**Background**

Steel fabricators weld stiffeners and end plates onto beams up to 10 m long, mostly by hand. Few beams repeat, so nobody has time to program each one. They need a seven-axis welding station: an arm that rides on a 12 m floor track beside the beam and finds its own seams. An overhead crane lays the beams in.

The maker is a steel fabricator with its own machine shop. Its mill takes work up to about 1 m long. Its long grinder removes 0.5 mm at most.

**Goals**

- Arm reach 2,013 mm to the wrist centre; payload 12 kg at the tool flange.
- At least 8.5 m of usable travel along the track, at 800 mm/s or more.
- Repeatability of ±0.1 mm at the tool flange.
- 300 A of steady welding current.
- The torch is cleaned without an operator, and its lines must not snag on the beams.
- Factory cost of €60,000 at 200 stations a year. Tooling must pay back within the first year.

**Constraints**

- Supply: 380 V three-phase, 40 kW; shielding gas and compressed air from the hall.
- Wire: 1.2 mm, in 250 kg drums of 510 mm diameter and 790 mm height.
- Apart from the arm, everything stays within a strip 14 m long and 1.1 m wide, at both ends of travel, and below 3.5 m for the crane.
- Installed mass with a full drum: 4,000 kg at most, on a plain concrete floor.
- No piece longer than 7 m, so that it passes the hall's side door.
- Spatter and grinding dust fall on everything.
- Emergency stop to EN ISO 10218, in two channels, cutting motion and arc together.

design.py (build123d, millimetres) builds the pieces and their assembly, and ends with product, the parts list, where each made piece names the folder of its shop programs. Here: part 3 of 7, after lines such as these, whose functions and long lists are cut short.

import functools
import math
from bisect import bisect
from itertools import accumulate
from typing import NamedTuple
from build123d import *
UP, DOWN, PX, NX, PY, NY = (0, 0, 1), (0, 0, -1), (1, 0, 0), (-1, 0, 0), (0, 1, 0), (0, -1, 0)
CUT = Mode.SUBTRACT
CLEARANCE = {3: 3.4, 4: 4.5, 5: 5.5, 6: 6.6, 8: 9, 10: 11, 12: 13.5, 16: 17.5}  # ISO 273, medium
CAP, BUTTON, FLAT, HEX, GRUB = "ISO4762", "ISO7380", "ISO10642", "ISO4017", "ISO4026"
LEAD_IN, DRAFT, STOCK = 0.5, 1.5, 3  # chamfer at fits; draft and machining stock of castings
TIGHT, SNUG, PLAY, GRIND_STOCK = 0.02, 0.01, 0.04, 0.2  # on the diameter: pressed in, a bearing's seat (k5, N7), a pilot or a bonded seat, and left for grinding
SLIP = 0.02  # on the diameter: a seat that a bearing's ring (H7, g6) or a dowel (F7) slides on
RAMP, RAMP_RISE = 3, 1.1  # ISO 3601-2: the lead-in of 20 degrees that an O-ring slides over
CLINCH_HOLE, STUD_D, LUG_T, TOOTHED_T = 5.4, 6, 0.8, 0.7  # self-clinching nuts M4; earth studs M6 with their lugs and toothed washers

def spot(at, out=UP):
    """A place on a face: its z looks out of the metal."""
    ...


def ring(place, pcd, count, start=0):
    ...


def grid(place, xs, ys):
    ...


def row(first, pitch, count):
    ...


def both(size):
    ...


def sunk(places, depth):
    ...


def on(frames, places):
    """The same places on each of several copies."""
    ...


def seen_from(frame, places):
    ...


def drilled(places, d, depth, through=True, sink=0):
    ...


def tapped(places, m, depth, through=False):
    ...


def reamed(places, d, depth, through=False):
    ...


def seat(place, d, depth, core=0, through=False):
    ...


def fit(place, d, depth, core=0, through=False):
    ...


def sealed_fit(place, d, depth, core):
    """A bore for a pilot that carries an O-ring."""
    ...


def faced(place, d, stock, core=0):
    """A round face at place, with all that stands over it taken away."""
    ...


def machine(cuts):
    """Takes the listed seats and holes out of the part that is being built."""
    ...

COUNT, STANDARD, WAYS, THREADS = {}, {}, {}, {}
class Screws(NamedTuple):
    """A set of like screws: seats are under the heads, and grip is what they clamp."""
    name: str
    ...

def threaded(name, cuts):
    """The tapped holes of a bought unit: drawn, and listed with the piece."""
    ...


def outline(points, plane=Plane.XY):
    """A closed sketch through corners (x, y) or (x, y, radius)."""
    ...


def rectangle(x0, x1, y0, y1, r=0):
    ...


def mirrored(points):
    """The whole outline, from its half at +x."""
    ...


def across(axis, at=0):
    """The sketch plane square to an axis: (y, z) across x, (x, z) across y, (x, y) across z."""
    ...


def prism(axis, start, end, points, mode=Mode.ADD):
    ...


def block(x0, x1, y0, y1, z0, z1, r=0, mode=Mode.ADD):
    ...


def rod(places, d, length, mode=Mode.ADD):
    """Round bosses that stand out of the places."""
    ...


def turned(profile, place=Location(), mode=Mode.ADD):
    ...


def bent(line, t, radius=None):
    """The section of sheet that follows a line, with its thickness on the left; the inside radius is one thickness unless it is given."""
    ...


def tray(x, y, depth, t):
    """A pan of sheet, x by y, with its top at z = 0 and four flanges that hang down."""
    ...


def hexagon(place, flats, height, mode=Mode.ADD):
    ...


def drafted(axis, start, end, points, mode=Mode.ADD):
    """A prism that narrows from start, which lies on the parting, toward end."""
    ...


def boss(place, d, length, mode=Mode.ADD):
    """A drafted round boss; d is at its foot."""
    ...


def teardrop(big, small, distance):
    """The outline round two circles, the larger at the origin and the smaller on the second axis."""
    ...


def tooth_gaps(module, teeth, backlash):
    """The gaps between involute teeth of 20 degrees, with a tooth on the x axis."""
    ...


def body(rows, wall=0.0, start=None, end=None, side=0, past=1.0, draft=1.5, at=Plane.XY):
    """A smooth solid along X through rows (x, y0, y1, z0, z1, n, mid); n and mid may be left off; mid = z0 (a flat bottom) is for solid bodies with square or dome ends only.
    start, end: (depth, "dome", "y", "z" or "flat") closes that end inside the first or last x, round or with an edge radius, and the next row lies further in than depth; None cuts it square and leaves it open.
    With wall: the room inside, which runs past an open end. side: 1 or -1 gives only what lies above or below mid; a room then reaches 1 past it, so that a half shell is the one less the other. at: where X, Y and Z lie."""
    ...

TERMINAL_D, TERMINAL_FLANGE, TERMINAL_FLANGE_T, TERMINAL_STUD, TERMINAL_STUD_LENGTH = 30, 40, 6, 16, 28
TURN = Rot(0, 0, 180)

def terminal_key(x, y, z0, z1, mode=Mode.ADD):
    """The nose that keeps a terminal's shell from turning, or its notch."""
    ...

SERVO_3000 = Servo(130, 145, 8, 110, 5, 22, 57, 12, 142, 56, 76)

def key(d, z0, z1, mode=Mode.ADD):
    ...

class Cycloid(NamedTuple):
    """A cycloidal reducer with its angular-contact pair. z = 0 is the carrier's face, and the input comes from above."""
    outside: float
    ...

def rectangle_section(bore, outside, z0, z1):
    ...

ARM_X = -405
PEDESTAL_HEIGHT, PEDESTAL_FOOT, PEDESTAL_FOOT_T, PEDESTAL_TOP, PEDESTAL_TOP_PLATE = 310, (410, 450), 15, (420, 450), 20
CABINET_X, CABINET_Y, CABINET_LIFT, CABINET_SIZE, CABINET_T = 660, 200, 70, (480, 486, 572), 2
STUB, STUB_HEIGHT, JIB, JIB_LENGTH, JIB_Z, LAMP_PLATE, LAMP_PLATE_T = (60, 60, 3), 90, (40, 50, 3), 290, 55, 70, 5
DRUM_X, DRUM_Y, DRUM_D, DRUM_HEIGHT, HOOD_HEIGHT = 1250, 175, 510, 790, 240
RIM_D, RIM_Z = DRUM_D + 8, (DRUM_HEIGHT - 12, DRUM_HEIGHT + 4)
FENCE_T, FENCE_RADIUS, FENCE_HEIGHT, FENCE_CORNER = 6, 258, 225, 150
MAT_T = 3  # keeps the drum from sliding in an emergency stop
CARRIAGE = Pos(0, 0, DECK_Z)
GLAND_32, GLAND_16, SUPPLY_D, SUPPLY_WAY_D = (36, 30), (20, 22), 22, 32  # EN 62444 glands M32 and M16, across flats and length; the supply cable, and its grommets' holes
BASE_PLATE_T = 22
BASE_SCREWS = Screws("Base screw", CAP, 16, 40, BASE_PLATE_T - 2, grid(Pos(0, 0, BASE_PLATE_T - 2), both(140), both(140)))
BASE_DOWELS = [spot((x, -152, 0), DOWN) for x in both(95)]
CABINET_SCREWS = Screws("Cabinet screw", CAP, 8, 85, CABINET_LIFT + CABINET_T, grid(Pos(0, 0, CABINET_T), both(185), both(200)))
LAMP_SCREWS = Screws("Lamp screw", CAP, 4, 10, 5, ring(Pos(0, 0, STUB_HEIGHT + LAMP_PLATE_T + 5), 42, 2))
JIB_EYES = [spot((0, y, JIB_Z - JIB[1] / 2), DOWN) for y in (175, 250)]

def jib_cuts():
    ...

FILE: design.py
def make_jib():
    with BuildPart() as part:
        prism("y", STUB[1] / 2, STUB[1] / 2 + JIB_LENGTH, rectangle(*both(JIB[0] / 2), JIB_Z - JIB[1] / 2, JIB_Z + JIB[1] / 2, 2 * JIB[2]))
        prism("y", STUB[1] / 2, STUB[1] / 2 + JIB_LENGTH, rectangle(*both(JIB[0] / 2 - JIB[2]), JIB_Z - JIB[1] / 2 + JIB[2], JIB_Z + JIB[1] / 2 - JIB[2], JIB[2]), CUT)
        machine(jib_cuts())
    return part.part


def make_jib_plug():
    with BuildPart() as part:
        block(*both(JIB[0] / 2), *both(JIB[1] / 2), 0, 4, 2 * JIB[2])
        block(*both(JIB[0] / 2 - JIB[2] - 2), *both(JIB[1] / 2 - JIB[2] - 2), -12, 0, JIB[2])
        for z in row(-11, 3.5, 3):  # its ribs, as they lie in the tube
            block(*both(JIB[0] / 2 - JIB[2] + 0.02), *both(JIB[1] / 2 - JIB[2] + 0.02), z, z + 1, JIB[2])
    return part.part


def make_lamp_plate():
    with BuildPart() as part:
        block(*both(LAMP_PLATE / 2), *both(LAMP_PLATE / 2), STUB_HEIGHT, STUB_HEIGHT + LAMP_PLATE_T, 6)
        rod(Pos(0, 0, STUB_HEIGHT), 14, LAMP_PLATE_T, CUT)
        machine(LAMP_SCREWS.thread(LAMP_PLATE_T))
    return part.part


LAMP_Z = STUB_HEIGHT + LAMP_PLATE_T


def make_lamp_stem():
    with BuildPart() as part:
        turned([(0, 0), (56, 0), (56, 5), (30, 5), (30, 45, 4), (14, 50), (14, 110), (32, 120), (32, 140), (0, 140)], Pos(0, 0, LAMP_Z))
        machine(LAMP_SCREWS.clear())
    return part.part


def make_lamp_lens():
    with BuildPart() as part:
        turned([(0, 140), (34, 140), (34, 230, 4), (0, 230)], Pos(0, 0, LAMP_Z))
    return part.part


def make_eye_bolt():
    """DIN 580 M6; the eye lies across y."""
    with BuildPart() as part:
        turned([(0, -13), (6, -13, 0.6), (6, 0), (20, 0), (16, 6), (0, 6)])
        with Locations(spot((0, 0, 18.1), PY)):
            Torus(13.9, 4)
    THREADS["Eye bolt"] = [{"male": True, "d": 6, "pitch": 1, "from": [0, 0, 0], "to": [0, 0, -13]}]
    return part.part


BALANCER_D, BALANCER_DROP, BALANCER_CORD = 130, 118, (-45, 300)


def make_balancer():
    """Hangs by two hooks; z = 0 is the jib's underside, and y = 0 lies midway between the eyes."""
    reach = (JIB_EYES[1].position.Y - JIB_EYES[0].position.Y) / 2
    with BuildPart() as part:
        turned([(0, -24), (BALANCER_D, -24, 9), (BALANCER_D, 24, 9), (30, 24), (30, 29, 2), (0, 29)], spot((0, 0, -BALANCER_DROP), PX))
        for y in both(reach):
            with Locations(spot((0, y, -35), PX)):
                Torus(9.5, 2.5)
            block(-3, 3, y + 2.5, y + 13, -48, -33, mode=CUT)
            rod(Pos(0, y, -80), 5, 35)
        y, drop = BALANCER_CORD
        turned([(0, -drop + 18), (8, -drop + 18), (8, -drop + 50), (3, -drop + 50), (3, -drop + 70), (16, -drop + 74), (16, -drop + 86), (3, -drop + 90), (3, -BALANCER_DROP - 20), (0, -BALANCER_DROP - 20)], Pos(0, y, 0))
        with Locations(spot((0, y, 5 - drop), PX)):
            Torus(13, 2)
    return part.part


def make_drum_fence():
    """A rolled half ring on the side toward the mast, with its upper corners rounded."""
    outside = FENCE_RADIUS + FENCE_T
    with BuildPart() as part:
        revolve(outline(rectangle(FENCE_RADIUS, outside, 0, FENCE_HEIGHT), across("x")), Axis.Z, 180)
        for way in both(1):
            edges = []
            for k in range(13):
                turn = math.radians(7.5 * k)
                swing = FENCE_CORNER * (1 - math.cos(turn)) / (FENCE_RADIUS + FENCE_T / 2)
                edges.append([(-r * math.sin(swing), way * r * math.cos(swing), FENCE_HEIGHT - FENCE_CORNER * (1 - math.sin(turn)) + 0.01 * k) for r in (FENCE_RADIUS - 5, outside + 5)])
            inner, outer = ([e[i] for e in edges] for i in (0, 1))
            add(Solid.extrude(Face.make_surface_from_curves(Edge.make_spline(inner), Edge.make_spline(outer)), (0, 0, FENCE_HEIGHT)), mode=CUT)
    return part.part


def make_drum_mat():
    with BuildPart() as part:
        rod(Location(), DRUM_D, MAT_T)
    return part.part


def make_wire_drum():
    with BuildPart() as part:
        turned([(0, 0), (DRUM_D, 0, 3), (DRUM_D, RIM_Z[0]), (RIM_D, RIM_Z[0]), (RIM_D, DRUM_HEIGHT), (DRUM_D - 10, DRUM_HEIGHT), (DRUM_D - 10, 8), (0, 8)])
    return part.part


def make_wire_coil():
    with BuildPart() as part:
        turned(rectangle_section(320, DRUM_D - 10, 8, 600))
    return part.part


def make_drum_hood():
    top = DRUM_HEIGHT + HOOD_HEIGHT
    with BuildPart() as part:
        turned([(RIM_D, DRUM_HEIGHT), (RIM_D, RIM_Z[1]), (DRUM_D - 12, RIM_Z[1]), (90, top), (16.5, top), (16.5, top - 4), (86, top - 4), (DRUM_D - 16, DRUM_HEIGHT)])
    return part.part


def make_hood_ring():
    """The drum's lever-lock band draws the hood's flange down on the rim."""
    (low, high), t = RIM_Z, 0.8
    with BuildPart() as part:
        turned(rectangle_section(DRUM_D + 1, RIM_D + 2 * t, low - t, high + t))
        block(-60, 60, RIM_D / 2 + t / 2, RIM_D / 2 + 7, low + 1, high - 1, 2)
        turned(rectangle_section(DRUM_D, RIM_D, low, high), mode=CUT)
    return part.part


BOOSTER_Z, OUTLET_Z = DRUM_HEIGHT + HOOD_HEIGHT, (400, 525)

def make_wire_booster():
    """Outlet fitting, straightener and assist feeder on the hood; z = 0 is the hood's top."""
    with BuildPart() as part:
        turned([(0, -12), (16, -12), (16, 0), (44, 0), (44, 8, 2), (16, 8), (16, 60), (24, 60), (24, 85), (14, 85), (14, 270), (22, 270), (22, 290), (12, 290), (12, OUTLET_Z[0]), (0, OUTLET_Z[0])])
        block(-28, 75, -30, 40, 118, 126, 4)
        block(-30, 30, -38, 38, 140, 255, 4)
        prism("x", 30, 85, rectangle(-15, 55, 150, 235, 14))
        rod(spot((-10, -38, 228), NY), 20, 60)
        rod([spot((0, -38, z), NY) for z in (165, 205)], 28, 8)
        rod(Pos(0, 0, -12), 4, OUTLET_Z[0] + 12, CUT)
    THREADS["Wire booster"] = [{"male": True, "d": 16, "pitch": 1.5, "from": [0, 0, 0], "to": [0, 0, -12]}]
    return part.part


def make_conduit_socket():
    with BuildPart() as part:
        turned([(4, OUTLET_Z[0]), (34, OUTLET_Z[0]), (34, OUTLET_Z[0] + 10, 2), (19, OUTLET_Z[0] + 12), (19, OUTLET_Z[1], 2), (4, OUTLET_Z[1])])
    return part.part


# ---------------------------------------------------------------- control cabinet (z = 0 is its underside; the door looks toward -x)

CAB_X, CAB_Y, CAB_H = CABINET_SIZE[0] / 2, CABINET_SIZE[1] / 2, CABINET_SIZE[2]
CAB_RETURN, CAB_PAN, ROOF_DEPTH, RACK_PLATE_X, RACK_PLATE_T, RACK_PLATE_Z = 30, 25, 22, 150, 4, (35, 550)
CABLE_PORT, WELDER_WAY, SUPPLY_WAY = Pos(-130, -60, 0), Pos(-30, 150, 0), Pos(-80, 188, 0)  # in the floor
MOTOR_CABLES = {"J1 power": 9, "J2 power": 9, "J3 power": 8, "J4 power": 6, "J5 power": 6, "J6 power": 6}
ENCODER_CABLES = {f"J{k} encoder": 5 for k in range(1, 7)}
# The cables that the entry plate grips, with their diameters. The first row is nearest the trough; each row passes under the one before it
ENTRY_ROWS = ({"torch": 5, "pump": 5, "home switch": 4, "limit switch": 4}, ENCODER_CABLES, MOTOR_CABLES, {"brakes": 8, "camera": 7, "cleaner": 6, "safety": 7, "network": 7, "console": 10},
              {"track power": 10, "track brake": 5, "track encoder": 6, "welder": 6, "lamp": 5})
ENTRY_PITCH, ENTRY_LEVELS = 15, (50, 43, 34, 23, 11)
ENTRIES = {name: (d, k, place - (len(cables) - 1) / 2) for k, cables in enumerate(ENTRY_ROWS) for place, (name, d) in enumerate(cables.items())}  # diameter, row, and pitches from its middle
GASKET_T, GASKET_GAP, DOOR_RAIL, DOOR_TOP = 3, 2, 45, CAB_H + 2 * CABINET_T - ROOF_DEPTH - 1
DOOR_X = -CAB_X - GASKET_GAP - CABINET_T
FILTER_T, FILTER_RIM, FAN_FILTER, VENT_FILTER = 8, 12, (120, 120), (230, 170)
# width, height, depth and the places (y, z) of the units on the mounting plate
MODULES = {
    "Large drive": (90, 170, 180, [(-170, 440), (-75, 440)]),
    "Medium drive": (55, 170, 175, [(3, 440), (63, 440)]),
    "Motion controller": (60, 170, 150, [(126, 440)]),
    "Main switch": (54, 100, 80, [(188, 470)]),
    "Small drive": (40, 170, 150, [(-205, 225), (-155, 225), (-105, 225)]),
    "Power supply": (60, 125, 115, [(-45, 225)]),
    "Mains filter": (50, 170, 90, [(17, 225)]),
    "Drive breaker": (54, 85, 75, [(90, 272)]),
    "Safety contactor": (45, 85, 100, [(150, 272), (203, 272)]),
    "Welder breaker": (54, 85, 75, [(76, 150)]),
    "Welder contactor": (55, 85, 115, [(138, 150), (200, 150)]),
    "Fuse block": (36, 50, 70, [(-5, 80)]),
}
BRAKE_BOARD_SIZE, BRAKE_BOARD_PLUGS, BOARD_T, BOARD_LIFT, BOARD_EDGE = (160, 70), (-70, 26), 1.6, 8, 5  # plugs: x of the inlet, y of the two rows


def on_plate(y, z):
    return Plane((RACK_PLATE_X, y, z), NY, NX).location


BRAKE_BOARD = on_plate(-110, 80) * Pos(0, 0, BOARD_LIFT)
MAIN_SWITCH, STOP_BUTTON, FAN, VENT = spot((DOOR_X, *MODULES["Main switch"][3][0]), NX), spot((DOOR_X, -120, 480), NX), spot((DOOR_X, 100, 170), NX), spot((-55, -CAB_Y, 446), NY)
SWITCH_SQUARE, SWITCH_SOCKET, SWITCH_PIN, SWITCH_SHAFT_END, SWITCH_FUNNEL = 6, 20, (2.5, 12), -18, -34  # the main switch's shaft, from the door's face
HANDLE, ROOF = spot((CAB_X, 0, 440), PX), Pos(0, 0, CAB_H + 2 * CABINET_T)
MODULE_SCREWS = Screws("Module screw", CAP, 4, 8, 3, [on_plate(y, z + way * (h / 2 + 7)) * Pos(0, 0, 3) for _, h, _, places in MODULES.values() for y, z in places for way in both(1)])
DOOR_SCREWS = Screws("Door screw", BUTTON, 4, 10, CABINET_T + GASKET_GAP, [spot((DOOR_X, y, z), NX) for y in both(CAB_Y - 18) for z in (50, 280, 510)])
ROOF_SCREWS = Screws("Roof screw", BUTTON, 4, 8, CABINET_T, [spot((x, side * (CAB_Y + CABINET_T), CAB_H - 10), (0, side, 0)) for side in both(1) for x in both(120)])
CLINCH_SEATS = sunk(DOOR_SCREWS.seats, DOOR_SCREWS.grip) + sunk(ROOF_SCREWS.seats, ROOF_SCREWS.grip)
PLATE_SCREWS = Screws("Mounting plate screw", BUTTON, 4, 8, CABINET_T, [spot((RACK_PLATE_X + 28, side * CAB_Y, z), (0, side, 0)) for side in both(1) for z in (70, 510)])
HANDLE_SCREWS = Screws("Handle screw", CAP, 6, 16, CABINET_T, [spot((CAB_X - CABINET_T, y, 440), NX) for y in both(70)])
FAN_T, FAN_GUARD_T = 25, 1.5
FAN_FRONT = CABINET_T + FILTER_T
FAN_SCREWS = Screws("Fan screw", CAP, 4, 45, FAN_FRONT + FAN_T + FAN_GUARD_T, grid(FAN, both(52.5), both(52.5)))
VENT_SCREWS = Screws("Vent screw", BUTTON, 4, 10, CABINET_T, grid(VENT, *(both(size / 2 - 7) for size in VENT_FILTER)))
MAIN_SWITCH_SCREWS = Screws("Main switch screw", BUTTON, 4, 10, CABINET_T, grid(MAIN_SWITCH, [0], both(30)))
FLOOR_EARTH, DOOR_EARTH, ROOF_EARTH, PLATE_EARTH = Pos(-170, 110, CABINET_T), spot((DOOR_X + CABINET_T, -20, 300), PX), spot((-120, 0, CAB_H + CABINET_T), DOWN), on_plate(150, 55)


def board_screws(name, size):
    return Screws(name, CAP, 3, 6, BOARD_T, grid(Pos(0, 0, BOARD_T), both(size[0] / 2 - BOARD_EDGE), both(size[1] / 2 - BOARD_EDGE)))


BRAKE_BOARD_SCREWS = board_screws("Brake board screw", BRAKE_BOARD_SIZE)


def spacer_seats(board, screws):
    return sunk(on([board], screws.seats), BOARD_T + BOARD_LIFT)


def make_board(size, screws):
    with BuildPart() as part:
        block(*both(size[0] / 2), *both(size[1] / 2), 0, BOARD_T)
        machine(drilled(screws.seats, 3.2, BOARD_T))
    return part.part


def make_brake_board():
    return make_board(BRAKE_BOARD_SIZE, BRAKE_BOARD_SCREWS)


def make_board_spacer(name):
    with BuildPart() as part:
        hexagon(Location(), 5.5, BOARD_LIFT)
        rod(Pos(0, 0, -4), 3, 4)
        threaded(name, tapped([Pos(0, 0, BOARD_LIFT)], 3, 5.5))
    THREADS[name].append({"male": True, "d": 3, "pitch": 0.5, "from": [0, 0, 0], "to": [0, 0, -4]})
    return part.part


CABINET_POST = [(CLEARANCE[8], 0), (40, 0, 1), (40, CABINET_LIFT, 1), (CLEARANCE[8], CABINET_LIFT)]


def make_cabinet_post():
    with BuildPart() as part:
        turned(CABINET_POST)
    return part.part


def on_wall(side, cuts):
    return [c for c in cuts if c.place.position.Y * side > 0]


def cabinet_wall_cuts(side):
    return on_wall(side, drilled(CLINCH_SEATS, CLINCH_HOLE, CABINET_T))


def make_cabinet_shell():
    """Near wall and back."""
    with BuildPart() as part:
        prism("z", 0, CAB_H, bent([(-CAB_X, CAB_RETURN - CAB_Y), (-CAB_X, -CAB_Y), (CAB_X, -CAB_Y), (CAB_X, CAB_Y)], CABINET_T))
        with BuildSketch(across("y", -CAB_Y)) as vents:
            with Locations(*[(x, z) for x in (-110, 0) for z in row(380, 22, 7)]):
                SlotOverall(85, 7)
        extrude(vents.sketch, -CABINET_T, mode=CUT)
        machine(on_wall(-1, PLATE_SCREWS.clear()) + HANDLE_SCREWS.clear() + VENT_SCREWS.clear() + cabinet_wall_cuts(-1))
    return part.part


def make_cabinet_far_wall():
    with BuildPart() as part:
        prism("z", 0, CAB_H, bent([(CAB_X - CABINET_T, CAB_Y), (-CAB_X, CAB_Y), (-CAB_X, CAB_Y - CAB_RETURN)], CABINET_T))
        machine(on_wall(1, PLATE_SCREWS.clear()) + cabinet_wall_cuts(1))
    return part.part


def make_cabinet_floor():
    """Its z points down."""
    with BuildPart() as part:
        tray(2 * (CAB_X - CABINET_T), 2 * (CAB_Y - CABINET_T), CAB_PAN, CABINET_T)
        rod(Rot(180, 0, 0) * CABLE_PORT, 120, CABINET_T, CUT)
        rod(Rot(180, 0, 0) * WELDER_WAY, 28, CABINET_T, CUT)
        rod(Rot(180, 0, 0) * SUPPLY_WAY, SUPPLY_WAY_D, CABINET_T, CUT)
        machine(CABINET_SCREWS.inside(Rot(180, 0, 0)).clear(CABINET_T) + drilled([Rot(180, 0, 0) * FLOOR_EARTH], STUD_D, CABINET_T))
    return part.part


def make_cabinet_roof():
    with BuildPart() as part:
        tray(2 * (CAB_X + CABINET_T), 2 * (CAB_Y + CABINET_T), ROOF_DEPTH, CABINET_T)
        machine(ROOF_SCREWS.inside(ROOF).clear() + drilled(seen_from(ROOF, [ROOF_EARTH]), STUD_D, CABINET_T))
    return part.part


def make_cabinet_door():
    with BuildPart() as part:
        prism("x", DOOR_X, DOOR_X + CABINET_T, rectangle(*both(CAB_Y - 3), 0, DOOR_TOP, 5))
        with BuildSketch(FAN) as vents:
            with Locations(*[(0, y) for y in row(-42, 12, 8)]):
                SlotOverall(88, 7)
        extrude(vents.sketch, -CABINET_T, mode=CUT)
        machine(DOOR_SCREWS.clear() + FAN_SCREWS.clear(CABINET_T) + MAIN_SWITCH_SCREWS.clear() + drilled([MAIN_SWITCH, STOP_BUTTON], 22.5, CABINET_T) + drilled([DOOR_EARTH], STUD_D, CABINET_T))
    return part.part


def make_door_rail():
    """Sill and lintel: with the walls' returns they make a flat frame for the gasket."""
    with BuildPart() as part:
        prism("x", -CAB_X, CABINET_T - CAB_X, rectangle(*both(CAB_Y - CAB_RETURN), 0, DOOR_RAIL))
    return part.part


def make_door_gasket():
    """Drawn at its free thickness; the door squeezes it by a third."""
    face = DOOR_X + CABINET_T
    with BuildPart() as part:
        prism("x", face, face + GASKET_T, rectangle(*both(CAB_Y - 6), 3, DOOR_TOP - 3, 4))
        prism("x", face, face + GASKET_T, rectangle(*both(CAB_Y - CAB_RETURN + 1), 21, DOOR_TOP - 21, 4), CUT)
        machine(DOOR_SCREWS.clear(GASKET_T, CABINET_T))
    return part.part


def filter_room(size, rim=FILTER_RIM):
    return rectangle(*both(size[0] / 2 - rim), *both(size[1] / 2 - rim), 4)


def make_filter_frame(size, name=None):
    """Holds a mat behind the slots of a wall, whose outside is z = 0. With a name, its holes are tapped."""
    back = -CABINET_T - FILTER_T
    with BuildPart() as part:
        prism("z", back, -CABINET_T, filter_room(size, 0))
        prism("z", back + 2, -CABINET_T, filter_room(size), CUT)
        prism("z", back, -CABINET_T, filter_room(size, FILTER_RIM + 3), CUT)
        if name:
            threaded(name, VENT_SCREWS.inside(VENT).thread(FILTER_T))
        else:
            machine(FAN_SCREWS.inside(FAN).clear(FILTER_T, CABINET_T))
    return part.part


def make_filter_mat(size):
    with BuildPart() as part:
        prism("z", 2 - CABINET_T - FILTER_T, -CABINET_T, filter_room(size))
    return part.part


def entry_lane(name):
    """Where a cable passes the entry plate."""
    _, k, place = ENTRIES[name]
    return Pos(ENTRY_PITCH * (k - len(ENTRY_ROWS) // 2), ENTRY_PITCH * place, 0)


def make_entry_plate():
    """Each cable is sealed and gripped by its own membrane."""
    with BuildPart() as part:
        add(make_grommet(120, CABINET_T, 110, 5))
        rod(Location(), 112, CABINET_T + 2)
        for name, (d, _, _) in ENTRIES.items():
            rod(entry_lane(name), d, CABINET_T + 2, CUT)
    return part.part


def square(side, z0, z1, mode=Mode.ADD):
    block(*both(side / 2), *both(side / 2), z0, z1, mode=mode)


def make_main_switch():
    """It stays on the mounting plate, so no live lead goes to the door; shrouds cover the terminals at both its ends."""
    width, height, depth, _ = MODULES["Main switch"]
    with BuildPart() as part:
        module_case("Main switch")
        for way in both(1):
            block(*both(width / 2), *sorted((way * 20, way * height / 2)), depth - 14, depth, 2)
        rod(Pos(0, 0, depth - 14), 24, 14)
        square(SWITCH_SQUARE + 0.1, depth - SWITCH_SOCKET, depth, CUT)
    return part.part


def make_main_switch_shaft():
    with BuildPart() as part:
        square(SWITCH_SQUARE, DOOR_X - RACK_PLATE_X + MODULES["Main switch"][2] - SWITCH_SOCKET, SWITCH_SHAFT_END)
        rod(spot((-SWITCH_PIN[1] / 2, 0, SWITCH_SHAFT_END - 5), PX), *SWITCH_PIN)
    return part.part


def make_main_switch_coupling():
    """The shaft's pin passes its slot only when the switch is off, so the door can't be taken from a live cabinet."""
    back, side = -CABINET_T - 12, SWITCH_SQUARE + 0.2
    with BuildPart() as part:
        block(-18, 18, -37, 37, back, -CABINET_T, 4)
        turned([(0, back), (28, back), (28, SWITCH_FUNNEL, 1), (22, SWITCH_FUNNEL), (14, SWITCH_FUNNEL + 6), (0, SWITCH_FUNNEL + 6)])
        square(side, SWITCH_FUNNEL, SWITCH_SHAFT_END + 1, CUT)
        block(*both(SWITCH_PIN[1] / 2 + 0.5), *both(SWITCH_PIN[0] / 2 + 0.2), SWITCH_FUNNEL, SWITCH_SHAFT_END, mode=CUT)
        square(SWITCH_SQUARE, -CABINET_T, 20)
        threaded("Main switch coupling", MAIN_SWITCH_SCREWS.inside(MAIN_SWITCH).thread(12))
    return part.part


def make_main_switch_knob():
    with BuildPart() as part:
        turned([(0, 0.5), (48, 0.5), (48, 12, 2), (0, 12)])
        block(-7, 7, -23, 23, 12, 34, 4)
        square(SWITCH_SQUARE - TIGHT, 0, 20, CUT)
    return part.part


def mounting_plate_cuts():
    return MODULE_SCREWS.thread(RACK_PLATE_T) + PLATE_SCREWS.thread(RACK_PLATE_T) + tapped(spacer_seats(BRAKE_BOARD, BRAKE_BOARD_SCREWS), 3, RACK_PLATE_T, True) + drilled([PLATE_EARTH], STUD_D, RACK_PLATE_T)


def make_mounting_plate():
    half = CAB_Y - CABINET_T
    with BuildPart() as part:
        prism("z", *RACK_PLATE_Z, bent([(RACK_PLATE_X + 45, half), (RACK_PLATE_X, half), (RACK_PLATE_X, -half), (RACK_PLATE_X + 45, -half)], RACK_PLATE_T))
        machine(mounting_plate_cuts())
    return part.part


def module_case(name):
    """A unit's back plate with its two holes, and its case."""
    width, height, depth, _ = MODULES[name]
    block(*both(width / 2), *both(height / 2 + 14), 0, 3, 3)
    block(*both(width / 2), *both(height / 2), 3, depth - 14, 2)
    machine(drilled(grid(Pos(0, 0, 3), [0], both(height / 2 + 7)), CLEARANCE[MODULE_SCREWS.m], 3))


def make_module(name):
    """A drive or other unit, with its cooling ribs and terminal blocks."""
    width, height, depth, _ = MODULES[name]
    with BuildPart() as part:
        module_case(name)
        if "drive" in name:
            with Locations(*[(x, 0, 28) for x in row(7 - width / 2, 9, int(width / 9) - 1)]):
                Box(5, height + 2, 44, mode=CUT)
        for y0, y1 in ((-0.45, -0.1), (0.05, 0.2), (0.28, 0.42)):
            block(*both(width / 4), y0 * height, y1 * height, depth - 14, depth)
    return part.part


def make_panel_switch(name, knob, height):
    """For a 22.5 hole (IEC 60947-5-1), with its contacts in the barrel."""
    with BuildPart() as part:
        turned([(0, -45), (19, -45, 1), (19, -16), (22, -16, 1), (22, 0), (32, 0), (32, 10), (22, 10), (22, height - 14), (knob, height - 14), (knob, height, 5), (0, height)])
    THREADS[name] = [{"male": True, "d": 22, "pitch": 1.5, "from": [0, 0, 0], "to": [0, 0, -16]}]
    return part.part


def make_fan():
    with BuildPart() as part:
        block(-60, 60, -60, 60, -FAN_FRONT - FAN_T, -FAN_FRONT, 6)
        rod(Pos(0, 0, -FAN_FRONT - FAN_T), 112, FAN_T, CUT)
        rod(Pos(0, 0, -FAN_FRONT - 24), 42, 22)
        with Locations(*[Rot(0, 0, a) * Pos(0, 0, -FAN_FRONT - 13) * Rot(35, 0, 0) for a in row(0, 360 / 7, 7)]):
            Box(57, 22, 1.5, align=(Align.MIN, Align.CENTER, Align.CENTER))
        machine(FAN_SCREWS.inside(FAN).clear(FAN_T, FAN_FRONT))
    return part.part


def make_fan_guard():
    back = -FAN_SCREWS.grip
    with BuildPart() as part:
        block(-60, 60, -60, 60, back, back + FAN_GUARD_T, 6)
        with BuildSketch(Plane.XY.offset(back)) as slots:
            for radius in row(27, 9, 4)[::-1]:
                Circle(radius + 3.5)
                Circle(radius - 3.5, mode=CUT)
            for turn in both(45):
                Rectangle(130, 3, turn, mode=CUT)
        extrude(slots.sketch, FAN_GUARD_T, mode=CUT)
        machine(FAN_SCREWS.inside(FAN).clear(FAN_GUARD_T, FAN_FRONT + FAN_T))
    return part.part


def make_handle():
    with BuildPart() as part:
        prism("y", -9, 9, mirrored([(58, 28, 8), (58, 0), (82, 0), (82, 42, 16)])[::-1])
        threaded("Cabinet handle", HANDLE_SCREWS.inside(HANDLE).thread())
    return part.part


def make_grommet(hole, wall, bore, lip=1, flange=5):
    """It goes in lip first; z = 0 is the wall's far face."""
    with BuildPart() as part:
        turned([(bore, -2.5, 0.5), (hole, -2.5), (hole + 2 * lip, 0), (hole, 0), (hole, wall), (hole + 2 * flange, wall), (hole + 2 * flange, wall + 2.5, 0.5), (bore, wall + 2.5, 0.5)])
    return part.part


# ---------------------------------------------------------------- arm (x forward, y to its left, z up)

J2_OUT, J2_UP, UPPER_ARM, J4_UP, FOREARM, FLANGE_OUT = 165, 405, 850, 215, 975, 130
ARM = CARRIAGE * Pos(ARM_X, 0, PEDESTAL_HEIGHT) * Rot(0, 0, -90)
SHOULDER = Pos(J2_OUT, 0, J2_UP)
J2 = ARM * SHOULDER
J3 = J2 * Pos(0, 0, UPPER_ARM)
J4 = J3 * Pos(0, 0, J4_UP)
J5 = J4 * Pos(FOREARM, 0, 0)


def left(y, x=0, z=0):
    return spot((x, y, z), PY)


def right(y, x=0, z=0):
    return spot((x, y, z), NY)


def below(z, x=0, y=0):
    return spot((x, y, z), DOWN)


def ahead(x, y=0, z=0):
    return spot((x, y, z), PX)


def behind(x, y=0, z=0):
    return spot((x, y, z), NX)


def ridged(low, high, reach):
    """The outline (y, height) between two cast faces that fall away from the parting at y = 0."""
    fall = reach * math.tan(math.radians(DRAFT))
    return [(-reach, low + fall), (0, low), (reach, low + fall), (reach, high - fall), (0, high), (-reach, high - fall)]


def about_parting(half, points, mode=Mode.ADD):
    for end in both(half):
        drafted("y", 0, end, points, mode)


def spot_faced(places, d, stock=2 * STOCK):
    return [c for p in places for c in faced(p, d, stock)]


# A mark on each side of every joint: lined up, they give an encoder its turn count back
ZERO_MARKS = {
    "Arm base": [right(-159, 0, 148)],
    "Turret": [right(-164, 0, 205), SHOULDER * ahead(130, -78)],
    "Upper arm": [ahead(109, -130), behind(-79, -130, UPPER_ARM)],
    "Elbow": [behind(-90, -78), Pos(310, 0, J4_UP + 100)],
    "J4 flange": [left(88, 0, 325)],
    "Forearm": [ahead(FOREARM + 51, 63)],
    "Wrist housing": [ahead(40, 44)],
    "Wrist nose": [left(52, 0, -110)],
    "Tool flange": [left(40, 0, -124)],
}


def zero_marks(piece):
    return drilled(sunk(ZERO_MARKS[piece], -1), 3, 2.5, False)


# ---- base and J1

BASE_PLATE, BASE_D, BASE_HEIGHT, BASE_WALL = 340, 326, 155, 12
BASE_FLOOR = (55, 75)
BOX_HALF, BOX_END, BOX_HEIGHT, BOX_WINDOW = 115, 240, 132, (85, 18, 104)
J1_REDUCER = Cycloid(250, 199, 170, 71, 72, (37, 57), 65)  # size 100C
J1_PLACE = Pos(0, 0, BASE_FLOOR[1])
J1_MODULE, J1_TEETH, J1_PINION_TEETH, J1_BACKLASH, J1_GEAR_Z, J1_GEAR_WIDTH, J1_CYCLOID = 2, 84, 24, 0.08, 171, 20, 36.75
J1_GEAR_PILOT, J1_GEAR_BORE = 102, 61
J1_MOTOR_X = -J1_MODULE * (J1_TEETH + J1_PINION_TEETH) / 2
TURRET_FOOT, TURRET_TOP = BASE_FLOOR[1] + J1_REDUCER.flange[1], 228
J1_MOTOR = Pos(J1_MOTOR_X, 0, TURRET_TOP) * TURN
J1_BEARING, J1_BEARING_Z, J1_SEAL, TUBE_D, TUBE_BORE = (70, 90, 10), 196, (58, 72, 8), 58, 52  # 61814: tight on the centre gear; it slides into the turret, on medium-strength retaining compound
PLUG_PLATE_T, PLUG_PLATE = 3, left(BOX_END, 0, 63)
ARM_PLUGS = {"power": (-32, 19, 0), "encoder": (48, 16, 32), "weld": (-63, -24, TERMINAL_D), "gas": (-26, -24, 16), "water": (2, -24, 16), "return": (30, -24, 16), "feeder": (58, -24, 16)}  # place and thread
MOTOR_SOCKET, MOTOR_SOCKET_FLANGE, MOTOR_SOCKET_CUTOUT = Pos(ARM_PLUGS["power"][0], -ARM_PLUGS["power"][1], PLUG_PLATE_T), (113, 43), (82, 35)  # EN 175301-801, size 16B
HATCH, HATCH_SIZE, HATCH_T, HATCH_WINDOW = behind(-110, 175, 76), (104, 84), 4, (94, 60)  # the cells come out with it
ARM_EARTH = Pos(77, 8, 0) * Rot(0, 0, -90) * Rot(180, 0, 0)  # behind the plug plate
BATTERY_BOARD_SIZE, BATTERY_PLUG_Y, BATTERY_BOARD = (90, 56), -22, HATCH * Pos(0, 0, -BOARD_LIFT) * Rot(180, 0, 0)
CELL_YS, HOLDER_PEG = (15, -4), (23.24, 6, 2.64)  # Keystone 2460 holders for AA cells

J1_CARRIER_SCREWS = Screws("J1 carrier screw", CAP, 12, 35, BASE_FLOOR[1] - BASE_FLOOR[0] - 2, ring(below(BASE_FLOOR[0] + 2), 130, 8, 22.5))
J1_CASE_SCREWS = Screws("J1 case screw", CAP, 10, 35, 20, ring(below(TURRET_FOOT - 20), 228, 12, 15))
J1_GEAR_SCREWS = Screws("J1 gear screw", CAP, 6, 20, J1_GEAR_WIDTH - 9.5, ring(Pos(0, 0, J1_GEAR_WIDTH - 6.5), 88, 6))
J1_MOTOR_SCREWS = SERVO_3000.screws("J1 motor screw", J1_MOTOR, 25)
PLUG_PLATE_SCREWS = Screws("Plug plate screw", CAP, 5, 12, PLUG_PLATE_T, grid(PLUG_PLATE * Pos(0, 0, PLUG_PLATE_T), both(97), both(48)))
MOTOR_SOCKET_SCREWS = Screws("Motor socket screw", CAP, 4, 8, 5, grid(Pos(0, 0, 5), both(51.5), both(16)))
BATTERY_BOARD_SCREWS = board_screws("Battery board screw", BATTERY_BOARD_SIZE)
HATCH_SCREWS = Screws("Hatch screw", BUTTON, 4, 12, HATCH_T, grid(HATCH * Pos(0, 0, HATCH_T), both(38), both(36)))
# Two screws draw the halves of a harness clamp onto a slit rubber insert, which has a hole for each line. Its z runs along the bundle, and its screws come from +y
CLAMP_SIZE, CLAMP_GAP, CLAMP_SEAT, INSERT_D, INSERT_SQUEEZE = (74, 56, 22), 1, 21, 50, 1
CLAMP_SCREWS = Screws("Harness clamp screw", CAP, 5, 55, CLAMP_SIZE[1] / 2 + CLAMP_SEAT, [left(CLAMP_SEAT, x) for x in both(30)])
CLAMP_LAND_Z, HARNESS_BRACKET_T = TURRET_TOP + 2, 4
BASE_CLAMP, TURRET_CLAMP = Plane((-40, 125, BASE_FLOOR[0] + 2 - CLAMP_SIZE[1] / 2), NX, NY).location, Pos(0, 0, CLAMP_LAND_Z + 19)
HARNESS_BRACKET_SCREWS = Screws("Harness bracket screw", CAP, 6, 16, HARNESS_BRACKET_T, grid(Pos(0, -52, CLAMP_LAND_Z + HARNESS_BRACKET_T), (-26, -2), [0]))
J1_PLUGS = Screws("J1 grease plug", GRUB, 8, 8, 0, [Pos(-20, y, TURRET_TOP) for y in both(80)])


@functools.cache
def arm_base_skin():
    """As cast; it parts at its foot."""
    with BuildPart() as part:
        drafted("z", -STOCK, BASE_PLATE_T, rectangle(*both(BASE_PLATE / 2), *both(BASE_PLATE / 2), 28))
        boss(Pos(0, 0, -STOCK), BASE_D, BASE_HEIGHT + STOCK)
        drafted("z", -STOCK, BOX_HEIGHT, rectangle(-BOX_HALF, BOX_HALF, 0, BOX_END + 2 * STOCK, 14))
        cup, top = BASE_D - 2 * BASE_WALL - 8, BASE_FLOOR[1]
        turned([(0, BASE_HEIGHT), (cup, BASE_HEIGHT), (cup - 5, top - 4, 6), (200, top - 4), (190, top + 6), (0, top + 6)], mode=CUT)
    return part.part


@functools.cache
def arm_base_core():
    """The cable room under the floor and in the connector box, with its print."""
    with BuildPart() as part:
        drafted("z", 0, BOX_HEIGHT - BASE_WALL, rectangle(BASE_WALL + 3 - BOX_HALF, BOX_HALF - BASE_WALL - 3, 0, BOX_END - BASE_WALL - 2, 10))
        rod(Pos(0, 0, BASE_FLOOR[0]), BASE_D - 6, BOX_HEIGHT, CUT)
        inside = BASE_D - 2 * BASE_WALL - 4
        turned([(0, 0), (inside, 0), (inside - 3, BASE_FLOOR[0], 6), (0, BASE_FLOOR[0])])
        extrude(part.faces().sort_by(Axis.Z)[0], STOCK + 0.5)
        add(arm_base_print())
    return part.part


def arm_base_print():
    with BuildPart() as part:
        drafted("z", -STOCK, -40, rectangle(*both(BASE_PLATE / 2 - 10), 10 - BASE_PLATE / 2, BOX_END - 6, 20))
    return part.part


def arm_base_window():
    half, low, high = BOX_WINDOW
    return outline(rectangle(-half, half, low, high, 12), across("y", BOX_END))


def hatch_land():
    length, height = HATCH_SIZE
    return outline(rectangle(-length / 2 - 4, length, *both(height / 2 + 4), 10.5), Plane(HATCH))


def hatch_window():
    return outline(rectangle(*both(HATCH_WINDOW[0] / 2), *both(HATCH_WINDOW[1] / 2), 6), Plane(HATCH))


def base_clamp_land():
    return outline(rectangle(*both(CLAMP_SIZE[0] / 2 + 6), *both(CLAMP_SIZE[2] / 2 + 6), 10.5), Plane(BASE_CLAMP * left(-CLAMP_SIZE[1] / 2)))


def arm_base_cuts():
    low, top = BASE_FLOOR
    return (faced(Pos(0, 0, top + 3), 186, 4) + fit(Pos(0, 0, top + 3), J1_REDUCER.carrier, 3) + faced(below(low + 2), 156, 3) + fit(Pos(0, 0, top), TUBE_D, top - low - 2, through=True)
            + J1_CARRIER_SCREWS.clear() + BASE_SCREWS.clear() + spot_faced(BASE_SCREWS.seats, 30, 3) + reamed(BASE_DOWELS, 10, 13)
            + PLUG_PLATE_SCREWS.thread() + HATCH_SCREWS.thread(14) + CLAMP_SCREWS.inside(BASE_CLAMP.inverse()).thread())


def make_arm_base():
    with BuildPart() as part:
        add(arm_base_skin())
        add(arm_base_core(), mode=CUT)
        block(*both(BASE_PLATE), *both(BASE_PLATE), -2 * STOCK, 0, mode=CUT)
        block(*both(BASE_PLATE), BOX_END, BASE_PLATE, 0, BASE_HEIGHT, mode=CUT)
        extrude(arm_base_window(), BASE_WALL + 8, dir=NY, mode=CUT)
        extrude(hatch_land(), 8, dir=NX, mode=CUT)
        extrude(hatch_window(), BASE_WALL + 4, dir=PX, mode=CUT)
        extrude(base_clamp_land(), STOCK, dir=DOWN, mode=CUT)
        machine(arm_base_cuts() + zero_marks("Arm base"))
    return part.part


def hatch_cuts():
    return tapped(seen_from(HATCH, spacer_seats(BATTERY_BOARD, BATTERY_BOARD_SCREWS)), BATTERY_BOARD_SCREWS.m, HATCH_T, True)


def make_battery_hatch():
    with BuildPart() as part:
        block(*both(HATCH_SIZE[0] / 2), *both(HATCH_SIZE[1] / 2), 0, HATCH_T, 7)
        machine(HATCH_SCREWS.inside(HATCH).clear() + hatch_cuts())
    return part.part


def plug_plate_cuts():
    return MOTOR_SOCKET_SCREWS.inside(MOTOR_SOCKET.inverse()).thread(PLUG_PLATE_T)

def make_plug_plate():
    with BuildPart() as part:
        block(-106, 106, -57, 57, 0, PLUG_PLATE_T, 8)
        with BuildSketch(Plane.XY.offset(PLUG_PLATE_T)) as holes:
            for x, y, d in ARM_PLUGS.values():
                with Locations((x, -y)):
                    if d:
                        Circle((d + 0.5) / 2)
                    else:
                        RectangleRounded(*MOTOR_SOCKET_CUTOUT, 2)
        extrude(holes.sketch, -PLUG_PLATE_T, mode=CUT)
        terminal_key(ARM_PLUGS["weld"][0], -ARM_PLUGS["weld"][1], 0, PLUG_PLATE_T, CUT)
        machine(PLUG_PLATE_SCREWS.inside(PLUG_PLATE).clear() + drilled([ARM_EARTH], STUD_D, PLUG_PLATE_T) + plug_plate_cuts())
    return part.part


def make_motor_socket():
    """A rectangular housing with four contact modules and the pegs for its plug's levers."""
    (length, width), (inside, deep) = MOTOR_SOCKET_FLANGE, MOTOR_SOCKET_CUTOUT
    with BuildPart() as part:
        block(*both(length / 2), *both(width / 2), 0, MOTOR_SOCKET_SCREWS.grip, 4)
        block(*both(inside / 2 + 4), *both(width / 2), 0, 28, 5)
        block(*both(inside / 2 - 1), *both(deep / 2 - 1), -16, 0, 2)
        block(*both(inside / 2), *both(deep / 2), 10, 28, 2, CUT)
        for x in row(-27, 18, 4):
            block(x - 7, x + 7, *both(deep / 2 - 2), 10, 22, 1)
        rod([spot((way * (inside / 2 + 4), 0, 18), (way, 0, 0)) for way in both(1)], 7, 5)
        machine(MOTOR_SOCKET_SCREWS.clear())
    return part.part


def make_battery_board():
    with BuildPart() as part:
        add(make_board(BATTERY_BOARD_SIZE, BATTERY_BOARD_SCREWS))
        machine(drilled([Pos(way * HOLDER_PEG[0], y - way * HOLDER_PEG[1], BOARD_T) for y in CELL_YS for way in both(1)], HOLDER_PEG[2], BOARD_T))
    return part.part


CABLE_TUBE_LENGTH = TURRET_TOP - BASE_FLOOR[0] - 2
CABLE_TUBE = [(TUBE_BORE, -4, 1), (65, -4, LEAD_IN), (65, 0), (TUBE_D - PLAY, 0), (TUBE_D - PLAY, CABLE_TUBE_LENGTH, 1), (TUBE_BORE, CABLE_TUBE_LENGTH, 1)]


def make_cable_tube():
    with BuildPart() as part:
        turned(CABLE_TUBE)
    return part.part


def make_tube_bush():
    """It keeps the twisting harness off the steel at each end of the tube; z = 0 is that end."""
    bore, sleeve = TUBE_BORE - 3, TUBE_BORE + TIGHT
    with BuildPart() as part:
        turned([(bore, -12, 0.5), (sleeve, -12, 0.5), (sleeve, 0), (TUBE_D, 0), (TUBE_D, 2), (bore, 2, 1.5)])
    return part.part


def make_j1_input():
    """The reducer's hollow centre shaft; z = 0 is the centre gear's underside."""
    shaft, neck, pilot = J1_REDUCER.bore - 0.1, BASE_FLOOR[1] + J1_REDUCER.length - J1_GEAR_Z + 0.1, J1_GEAR_PILOT - PLAY
    with BuildPart() as part:
        turned([(J1_GEAR_BORE, -55), (shaft, -55, 1), (shaft, neck), (80, neck), (80, -12), (pilot, -12), (pilot, 3, LEAD_IN), (J1_GEAR_BORE, 3)])
        threaded("J1 input shaft", J1_GEAR_SCREWS.thread(15))
    return part.part


def centre_gear_blank(stock=0):
    tip, hub, top = J1_MODULE * (J1_TEETH + 2), J1_BEARING_Z - J1_GEAR_Z, J1_BEARING_Z - J1_GEAR_Z + J1_BEARING[2] - 0.5
    journal, pilot = J1_BEARING[0] + SNUG + stock, J1_GEAR_PILOT - stock
    return [(pilot, 0, LEAD_IN), (tip, 0), (tip, J1_GEAR_WIDTH), (75, J1_GEAR_WIDTH), (75, hub), (journal, hub), (journal, top, LEAD_IN), (J1_GEAR_BORE, top, LEAD_IN), (J1_GEAR_BORE, 3, LEAD_IN), (pilot, 3)]


def centre_gear_cuts():
    return J1_GEAR_SCREWS.clear(counterbore=6.5)


def make_centre_gear():
    with BuildPart() as part:
        turned(centre_gear_blank())
        machine(centre_gear_cuts())
        extrude(tooth_gaps(J1_MODULE, J1_TEETH, J1_BACKLASH), J1_GEAR_WIDTH, dir=UP, mode=CUT)
    return part.part


PINION_LENGTH, PINION_HUB = SERVO_3000.shaft_length - SERVO_3000.pilot_length, 38


def j1_pinion_blank(stock=0):
    tip, bore = J1_MODULE * (J1_PINION_TEETH + 2), SERVO_3000.shaft + SNUG - stock
    return [(bore, 0, LEAD_IN), (tip, 0), (tip, J1_GEAR_WIDTH + 2), (PINION_HUB, J1_GEAR_WIDTH + 2), (PINION_HUB, PINION_LENGTH, LEAD_IN), (bore, PINION_LENGTH, LEAD_IN)]


def j1_pinion_cuts():
    return SERVO_3000.set_screw_thread(PINION_HUB, Pos(0, 0, SERVO_3000.shaft_length))


def make_j1_pinion():
    with BuildPart() as part:
        turned(j1_pinion_blank())
        key(SERVO_3000.shaft, 0, PINION_LENGTH, CUT)
        machine(j1_pinion_cuts())
        extrude(tooth_gaps(J1_MODULE, J1_PINION_TEETH, J1_BACKLASH), J1_GEAR_WIDTH + 2, dir=UP, mode=CUT)
    return part.part


# ---- turret and J2

TURRET_WALL, RING_D, RING_Y = 11, 264, (-88, -2)
PLATFORM = [(0, 120), (276, 120), (280, 157), (298, 160), (328, 200), (328, 222), (306, 240), (0, 240)]
LOBE, LOBE_HALF = [(-192, 196, 10), (-140, 160), (-90, 160), (-90, 240), (-192, 240)], 74
NECK = [(170, 45, 146, -60, 70, 2.5, 0), (228, 38, 186, -85, 105, (2.2, 4), 0), (275, 42, 226, -85, 56, (2.4, 4), 0), (325, 52, 258, -84, 30, (3, 5), 0), (375, 60, 268, -80, 24, (3, 5), 0)]
UPRIGHT = Plane((0, 0, 0), UP, PY)  # rows run up z, across x and deep in y
GEAR_ROOM = [(0, 80), (190, 80), (190, 165), (272, 165), (298, 199), (298, 206, 4), (116, 206), (110, J1_BEARING_Z - STOCK), (54, J1_BEARING_Z - STOCK), (54, 265), (0, 265)]
J2_REDUCER = Cycloid(221, 182, 150, 42, 83, (53, 73), 78.5)  # size 125N
HUB_Y, CARRIER_Y, J2_MOTOR_Y, J2_FLANGE_D, J2_SEAL, J2_SEAL_Y, J2_RATIO = -92, -95, 14, 250, (40, 52, 7), 1, 145
J2_CLAMP_Y = CARRIER_Y + J2_REDUCER.flange[0]
J2_MOTOR = left(J2_MOTOR_Y) * TURN
J2_CASE_SCREWS = Screws("J2 case screw", CAP, 10, 75, J2_MOTOR_Y - J2_CLAMP_Y, ring(left(J2_MOTOR_Y), 203, 16, 11.25))
J2_MOTOR_SCREWS = SERVO_3000.screws("J2 motor screw", J2_MOTOR, 25)
J2_PLUGS = Screws("J2 grease plug", GRUB, 8, 8, 0, ring(left(J2_MOTOR_Y), 160, 2, 90))


@functools.cache
def turret_skin():
    """As cast; it parts at y = 0."""
    face = RING_Y[1] + STOCK
    with BuildPart() as part:
        turned(PLATFORM)
        about_parting(LOBE_HALF, LOBE)
        prism("x", -200, 200, ridged(TURRET_FOOT - 6, TURRET_TOP + 5, 170), Mode.INTERSECT)
        add(body(NECK, at=UPRIGHT))
        turned([(0, RING_Y[0]), (RING_D - 5, RING_Y[0], 5), (RING_D, 0), (RING_D - 1, face), (0, face)], SHOULDER * left(0))
        turned([(0, face), (J2_FLANGE_D + 6, face), (J2_FLANGE_D + 12, 120), (0, 120)], SHOULDER * left(0), CUT)
        extrude(outline(rectangle(J2_OUT, 2 * J2_OUT, 288, J2_UP), across("y", face)), 100, dir=PY, taper=-DRAFT, mode=CUT)
    return part.part


@functools.cache
def turret_cores():
    """The gear room with the hollow neck, and the ring's bore."""
    with BuildPart() as room:
        add(body(NECK, TURRET_WALL, at=UPRIGHT))
        rod(SHOULDER * left(-120), RING_D - 12, 240, CUT)
        rod(SHOULDER * left(-TURRET_WALL), J2_FLANGE_D + 2 * TURRET_WALL + 6, 120, CUT)
        rod(Location(), 120, J2_UP, CUT)
        turned(GEAR_ROOM)
    with BuildPart() as bore:
        small, large, step = J2_REDUCER.pilot - 2 * STOCK, J2_REDUCER.outside - 2 * STOCK, J2_CLAMP_Y + STOCK
        turned([(0, -125), (small - 4, -125), (small, RING_Y[0]), (small, step), (large, step), (large, 0), (large - 4, 35), (0, 35)], SHOULDER * left(0))
    return room.part, bore.part


def turret_clamp_land():
    return outline(rectangle(-48, 13, -68, -20, 10.5), across("z", CLAMP_LAND_Z))


def turret_cuts():
    seal_z, clamp = J1_BEARING_Z + J1_BEARING[2], SHOULDER * left(J2_CLAMP_Y)
    return (faced(below(TURRET_FOOT), 282, 6, 190) + sealed_fit(below(TURRET_FOOT), J1_REDUCER.pilot, 17, 190) + J1_CASE_SCREWS.thread()
            + faced(below(J1_BEARING_Z), 118, STOCK, 54) + fit(below(J1_BEARING_Z), J1_BEARING[1] + SLIP, J1_BEARING[2], 54) + seat(below(seal_z), 82, 1, 54)
            + fit(below(seal_z + 1), J1_SEAL[1], J1_SEAL[2] + 1, 54) + seat(below(seal_z + 10), TUBE_D + 4, TURRET_TOP - seal_z - 4, 54, True)
            + faced(J1_MOTOR, 172, 6) + fit(J1_MOTOR, SERVO_3000.pilot, SERVO_3000.pilot_length + 0.5) + seat(J1_MOTOR * Pos(0, 0, -5.5), 60, 18, through=True)
            + HARNESS_BRACKET_SCREWS.thread() + J1_MOTOR_SCREWS.thread() + tapped(sunk(J1_PLUGS.seats, -4), J1_PLUGS.m, TURRET_TOP + 4 - seal_z, True)
            + faced(SHOULDER * left(RING_Y[1]), J2_FLANGE_D + 4, STOCK, 215) + fit(SHOULDER * left(RING_Y[1]), J2_REDUCER.outside + 1, RING_Y[1] - J2_CLAMP_Y, 176)
            + fit(clamp, J2_REDUCER.pilot, J2_CLAMP_Y - RING_Y[0], 176, True) + J2_CASE_SCREWS.inside(SHOULDER.inverse()).thread())


def make_turret():
    with BuildPart() as part:
        add(turret_skin())
        add(turret_cores(), mode=CUT)
        extrude(turret_clamp_land(), 2 * STOCK, dir=UP, mode=CUT)
        machine(turret_cuts() + zero_marks("Turret"))
    return part.part


def harness_bracket_cuts():
    return CLAMP_SCREWS.inside(TURRET_CLAMP.inverse()).thread(HARNESS_BRACKET_T)


def make_harness_bracket():
    """Holds a clamp over the tube, so that the harness goes round with the turret and twists below it."""
    (half, face, reach), t, z = (size / 2 for size in CLAMP_SIZE), HARNESS_BRACKET_T, TURRET_CLAMP.position.Z
    with BuildPart() as part:
        prism("x", -half, 8, bent([(-62, CLAMP_LAND_Z), (-face, CLAMP_LAND_Z), (-face, z + reach)], t))
        block(-half, half, -face - t, -face, z - reach + 2, z + reach)
        machine(HARNESS_BRACKET_SCREWS.clear() + harness_bracket_cuts())
    return part.part


def j2_flange_profile():
    foot, spigot, pilot = CARRIER_Y + J2_REDUCER.flange[1], J2_REDUCER.outside + 0.7, J2_MOTOR_Y - SERVO_3000.pilot_length - 0.5
    return [(J2_REDUCER.pilot, foot + RAMP), (J2_REDUCER.pilot + 2 * RAMP_RISE, foot), (spigot, foot, LEAD_IN), (spigot, RING_Y[1] + 0.5), (J2_FLANGE_D, RING_Y[1] + 0.5, 1), (J2_FLANGE_D, J2_MOTOR_Y, 1), (SERVO_3000.pilot, J2_MOTOR_Y, LEAD_IN),
            (SERVO_3000.pilot, pilot), (J2_SEAL[1], pilot, LEAD_IN), (J2_SEAL[1], J2_SEAL_Y), (44, J2_SEAL_Y), (44, -8, LEAD_IN), (J2_REDUCER.pilot, -8)]


def j2_flange_cuts():
    return J2_CASE_SCREWS.inside(left(0)).clear(J2_MOTOR_Y - CARRIER_Y - J2_REDUCER.flange[1]) + J2_MOTOR_SCREWS.inside(left(0)).thread() + J2_PLUGS.inside(left(0)).thread(J2_MOTOR_Y + 8)


def make_j2_motor_flange():
    with BuildPart() as part:
        turned(j2_flange_profile())
        machine(j2_flange_cuts())
    return part.part


# ---- upper arm (its origin is on J2)

ARM_WALL, ARM_PARTING, HUB_FLOOR_Y, PAD_FACE_Y = 8, -138, -115, -180
UPPER_ARM_SECTIONS = [(-110, 110, 97, 177), (10, 109, 97, 177), (130, 82, 100, 178), (260, 66, 104, 179), (480, 58, 105, 179), (700, 58, 103, 177), (775, 68, 99, 175), (840, 79, 97, 174), (929, 79, 97, 174)]
HARNESS_HOLES, HARNESS_HOLE_D, HARNESS_BUSH_X, HARNESS_BUSH_T = (175, 690), 44, (-62, -43), 18  # in its back
ARM_RIB, ARM_RIB_Z, ARM_RIB_ROOT = 14, (80, 170, 360), -106  # runs out from the shoulder's boss into the inner face
HOLDING_HOLES = [left(-98, x, z) for z in (150, 740) for x in both(14)]  # they hold the casting on the mill
J3_REDUCER = Cycloid(159, 133, 118, 36, 67, (27, 43), 55)  # size 42N


class Hub(NamedTuple):
    """One end of the upper arm: a boss for the reducer, and opposite it a window for its screws."""
    z: float
    boss: float
    carrier: float
    screws: Screws
    pad: tuple
    rim: float

    def drop(self, inset, y):
        big, small, distance = self.pad
        return across("y", y) * Pos(0, self.z) * teardrop(big - inset, small - inset, distance)

    def cover_screws(self):
        (big, small, distance), way = self.pad, math.copysign(1, self.pad[2])
        spots = [(0, -way * (big - 7)), *((x, 0) for x in both(big - 7)), (0, distance + way * (small - 7))]
        return Screws("Window screw", CAP, 4, 12, 4, [right(PAD_FACE_Y - 4, x, self.z + z) for x, z in spots])


J2_HUB = Hub(0, 190, J2_REDUCER.carrier, Screws("J2 carrier screw", CAP, 12, 35, CARRIER_Y - HUB_FLOOR_Y, ring(right(HUB_FLOOR_Y), 120, 12, 15)), (90, 48, 150), 14)
J3_HUB = Hub(UPPER_ARM, 144, J3_REDUCER.carrier, Screws("J3 carrier screw", CAP, 10, 35, CARRIER_Y - HUB_FLOOR_Y, ring(right(HUB_FLOOR_Y, 0, UPPER_ARM), 90, 12, 15)), (73, 40, -110), 14)
HUBS = (J2_HUB, J3_HUB)
WINDOW_SCREWS = J2_HUB.cover_screws().at(J2_HUB.cover_screws().seats + J3_HUB.cover_screws().seats)


def upper_arm_loft(wall=0):
    rows = [(z, -half, half, inner, outer, 5, -ARM_PARTING) for z, half, inner, outer in UPPER_ARM_SECTIONS]
    return body(rows, wall, (UPPER_ARM_SECTIONS[0][1], "z"), (UPPER_ARM_SECTIONS[-1][1], "z"), at=Plane((0, 0, 0), UP, NY))


def upper_arm_rib():
    (start, crest, end), top = ARM_RIB_Z, HUB_Y - 1
    with BuildPart() as part:
        drafted("y", ARM_RIB_ROOT, top, rectangle(*both(ARM_RIB / 2), start, end, 3))
        prism("x", *both(ARM_RIB), [(ARM_RIB_ROOT, start), (top, start), (top, crest, 300), (ARM_RIB_ROOT, end)], Mode.INTERSECT)
    return part.part


@functools.cache
def upper_arm_skin():
    """As cast; it parts in its middle plane."""
    with BuildPart() as part:
        add([upper_arm_loft(), upper_arm_rib()])
        for hub in HUBS:
            boss(left(-130, 0, hub.z), hub.boss, HUB_Y + STOCK + 130)
            extrude(hub.drop(-1, -150), -150 - PAD_FACE_Y + STOCK, taper=DRAFT)
    return part.part


def upper_arm_prints():
    with BuildPart() as part:
        for hub in HUBS:
            extrude(hub.drop(hub.rim - 1, -160), 60, taper=DRAFT)
        for x, z in zip(HARNESS_BUSH_X, HARNESS_HOLES):  # both drafted holes are as wide at the wall, so that one grommet fits them
            boss(behind(x + HARNESS_BUSH_T, ARM_PARTING, z), HARNESS_HOLE_D + 2, 72)
    return part.part


@functools.cache
def upper_arm_core():
    with BuildPart() as part:
        add(upper_arm_loft(ARM_WALL))
        for hub in HUBS:
            rod(left(HUB_FLOOR_Y - STOCK, 0, hub.z), hub.boss - 20, 40, CUT)
        for x, z in zip(HARNESS_BUSH_X, HARNESS_HOLES):  # a collar inside the curved wall gives the grommet a full bore, and its lip a flat face
            rod(behind(x, ARM_PARTING, z), HARNESS_HOLE_D + 12, HARNESS_BUSH_T, CUT)
        add(upper_arm_prints())
    return part.part
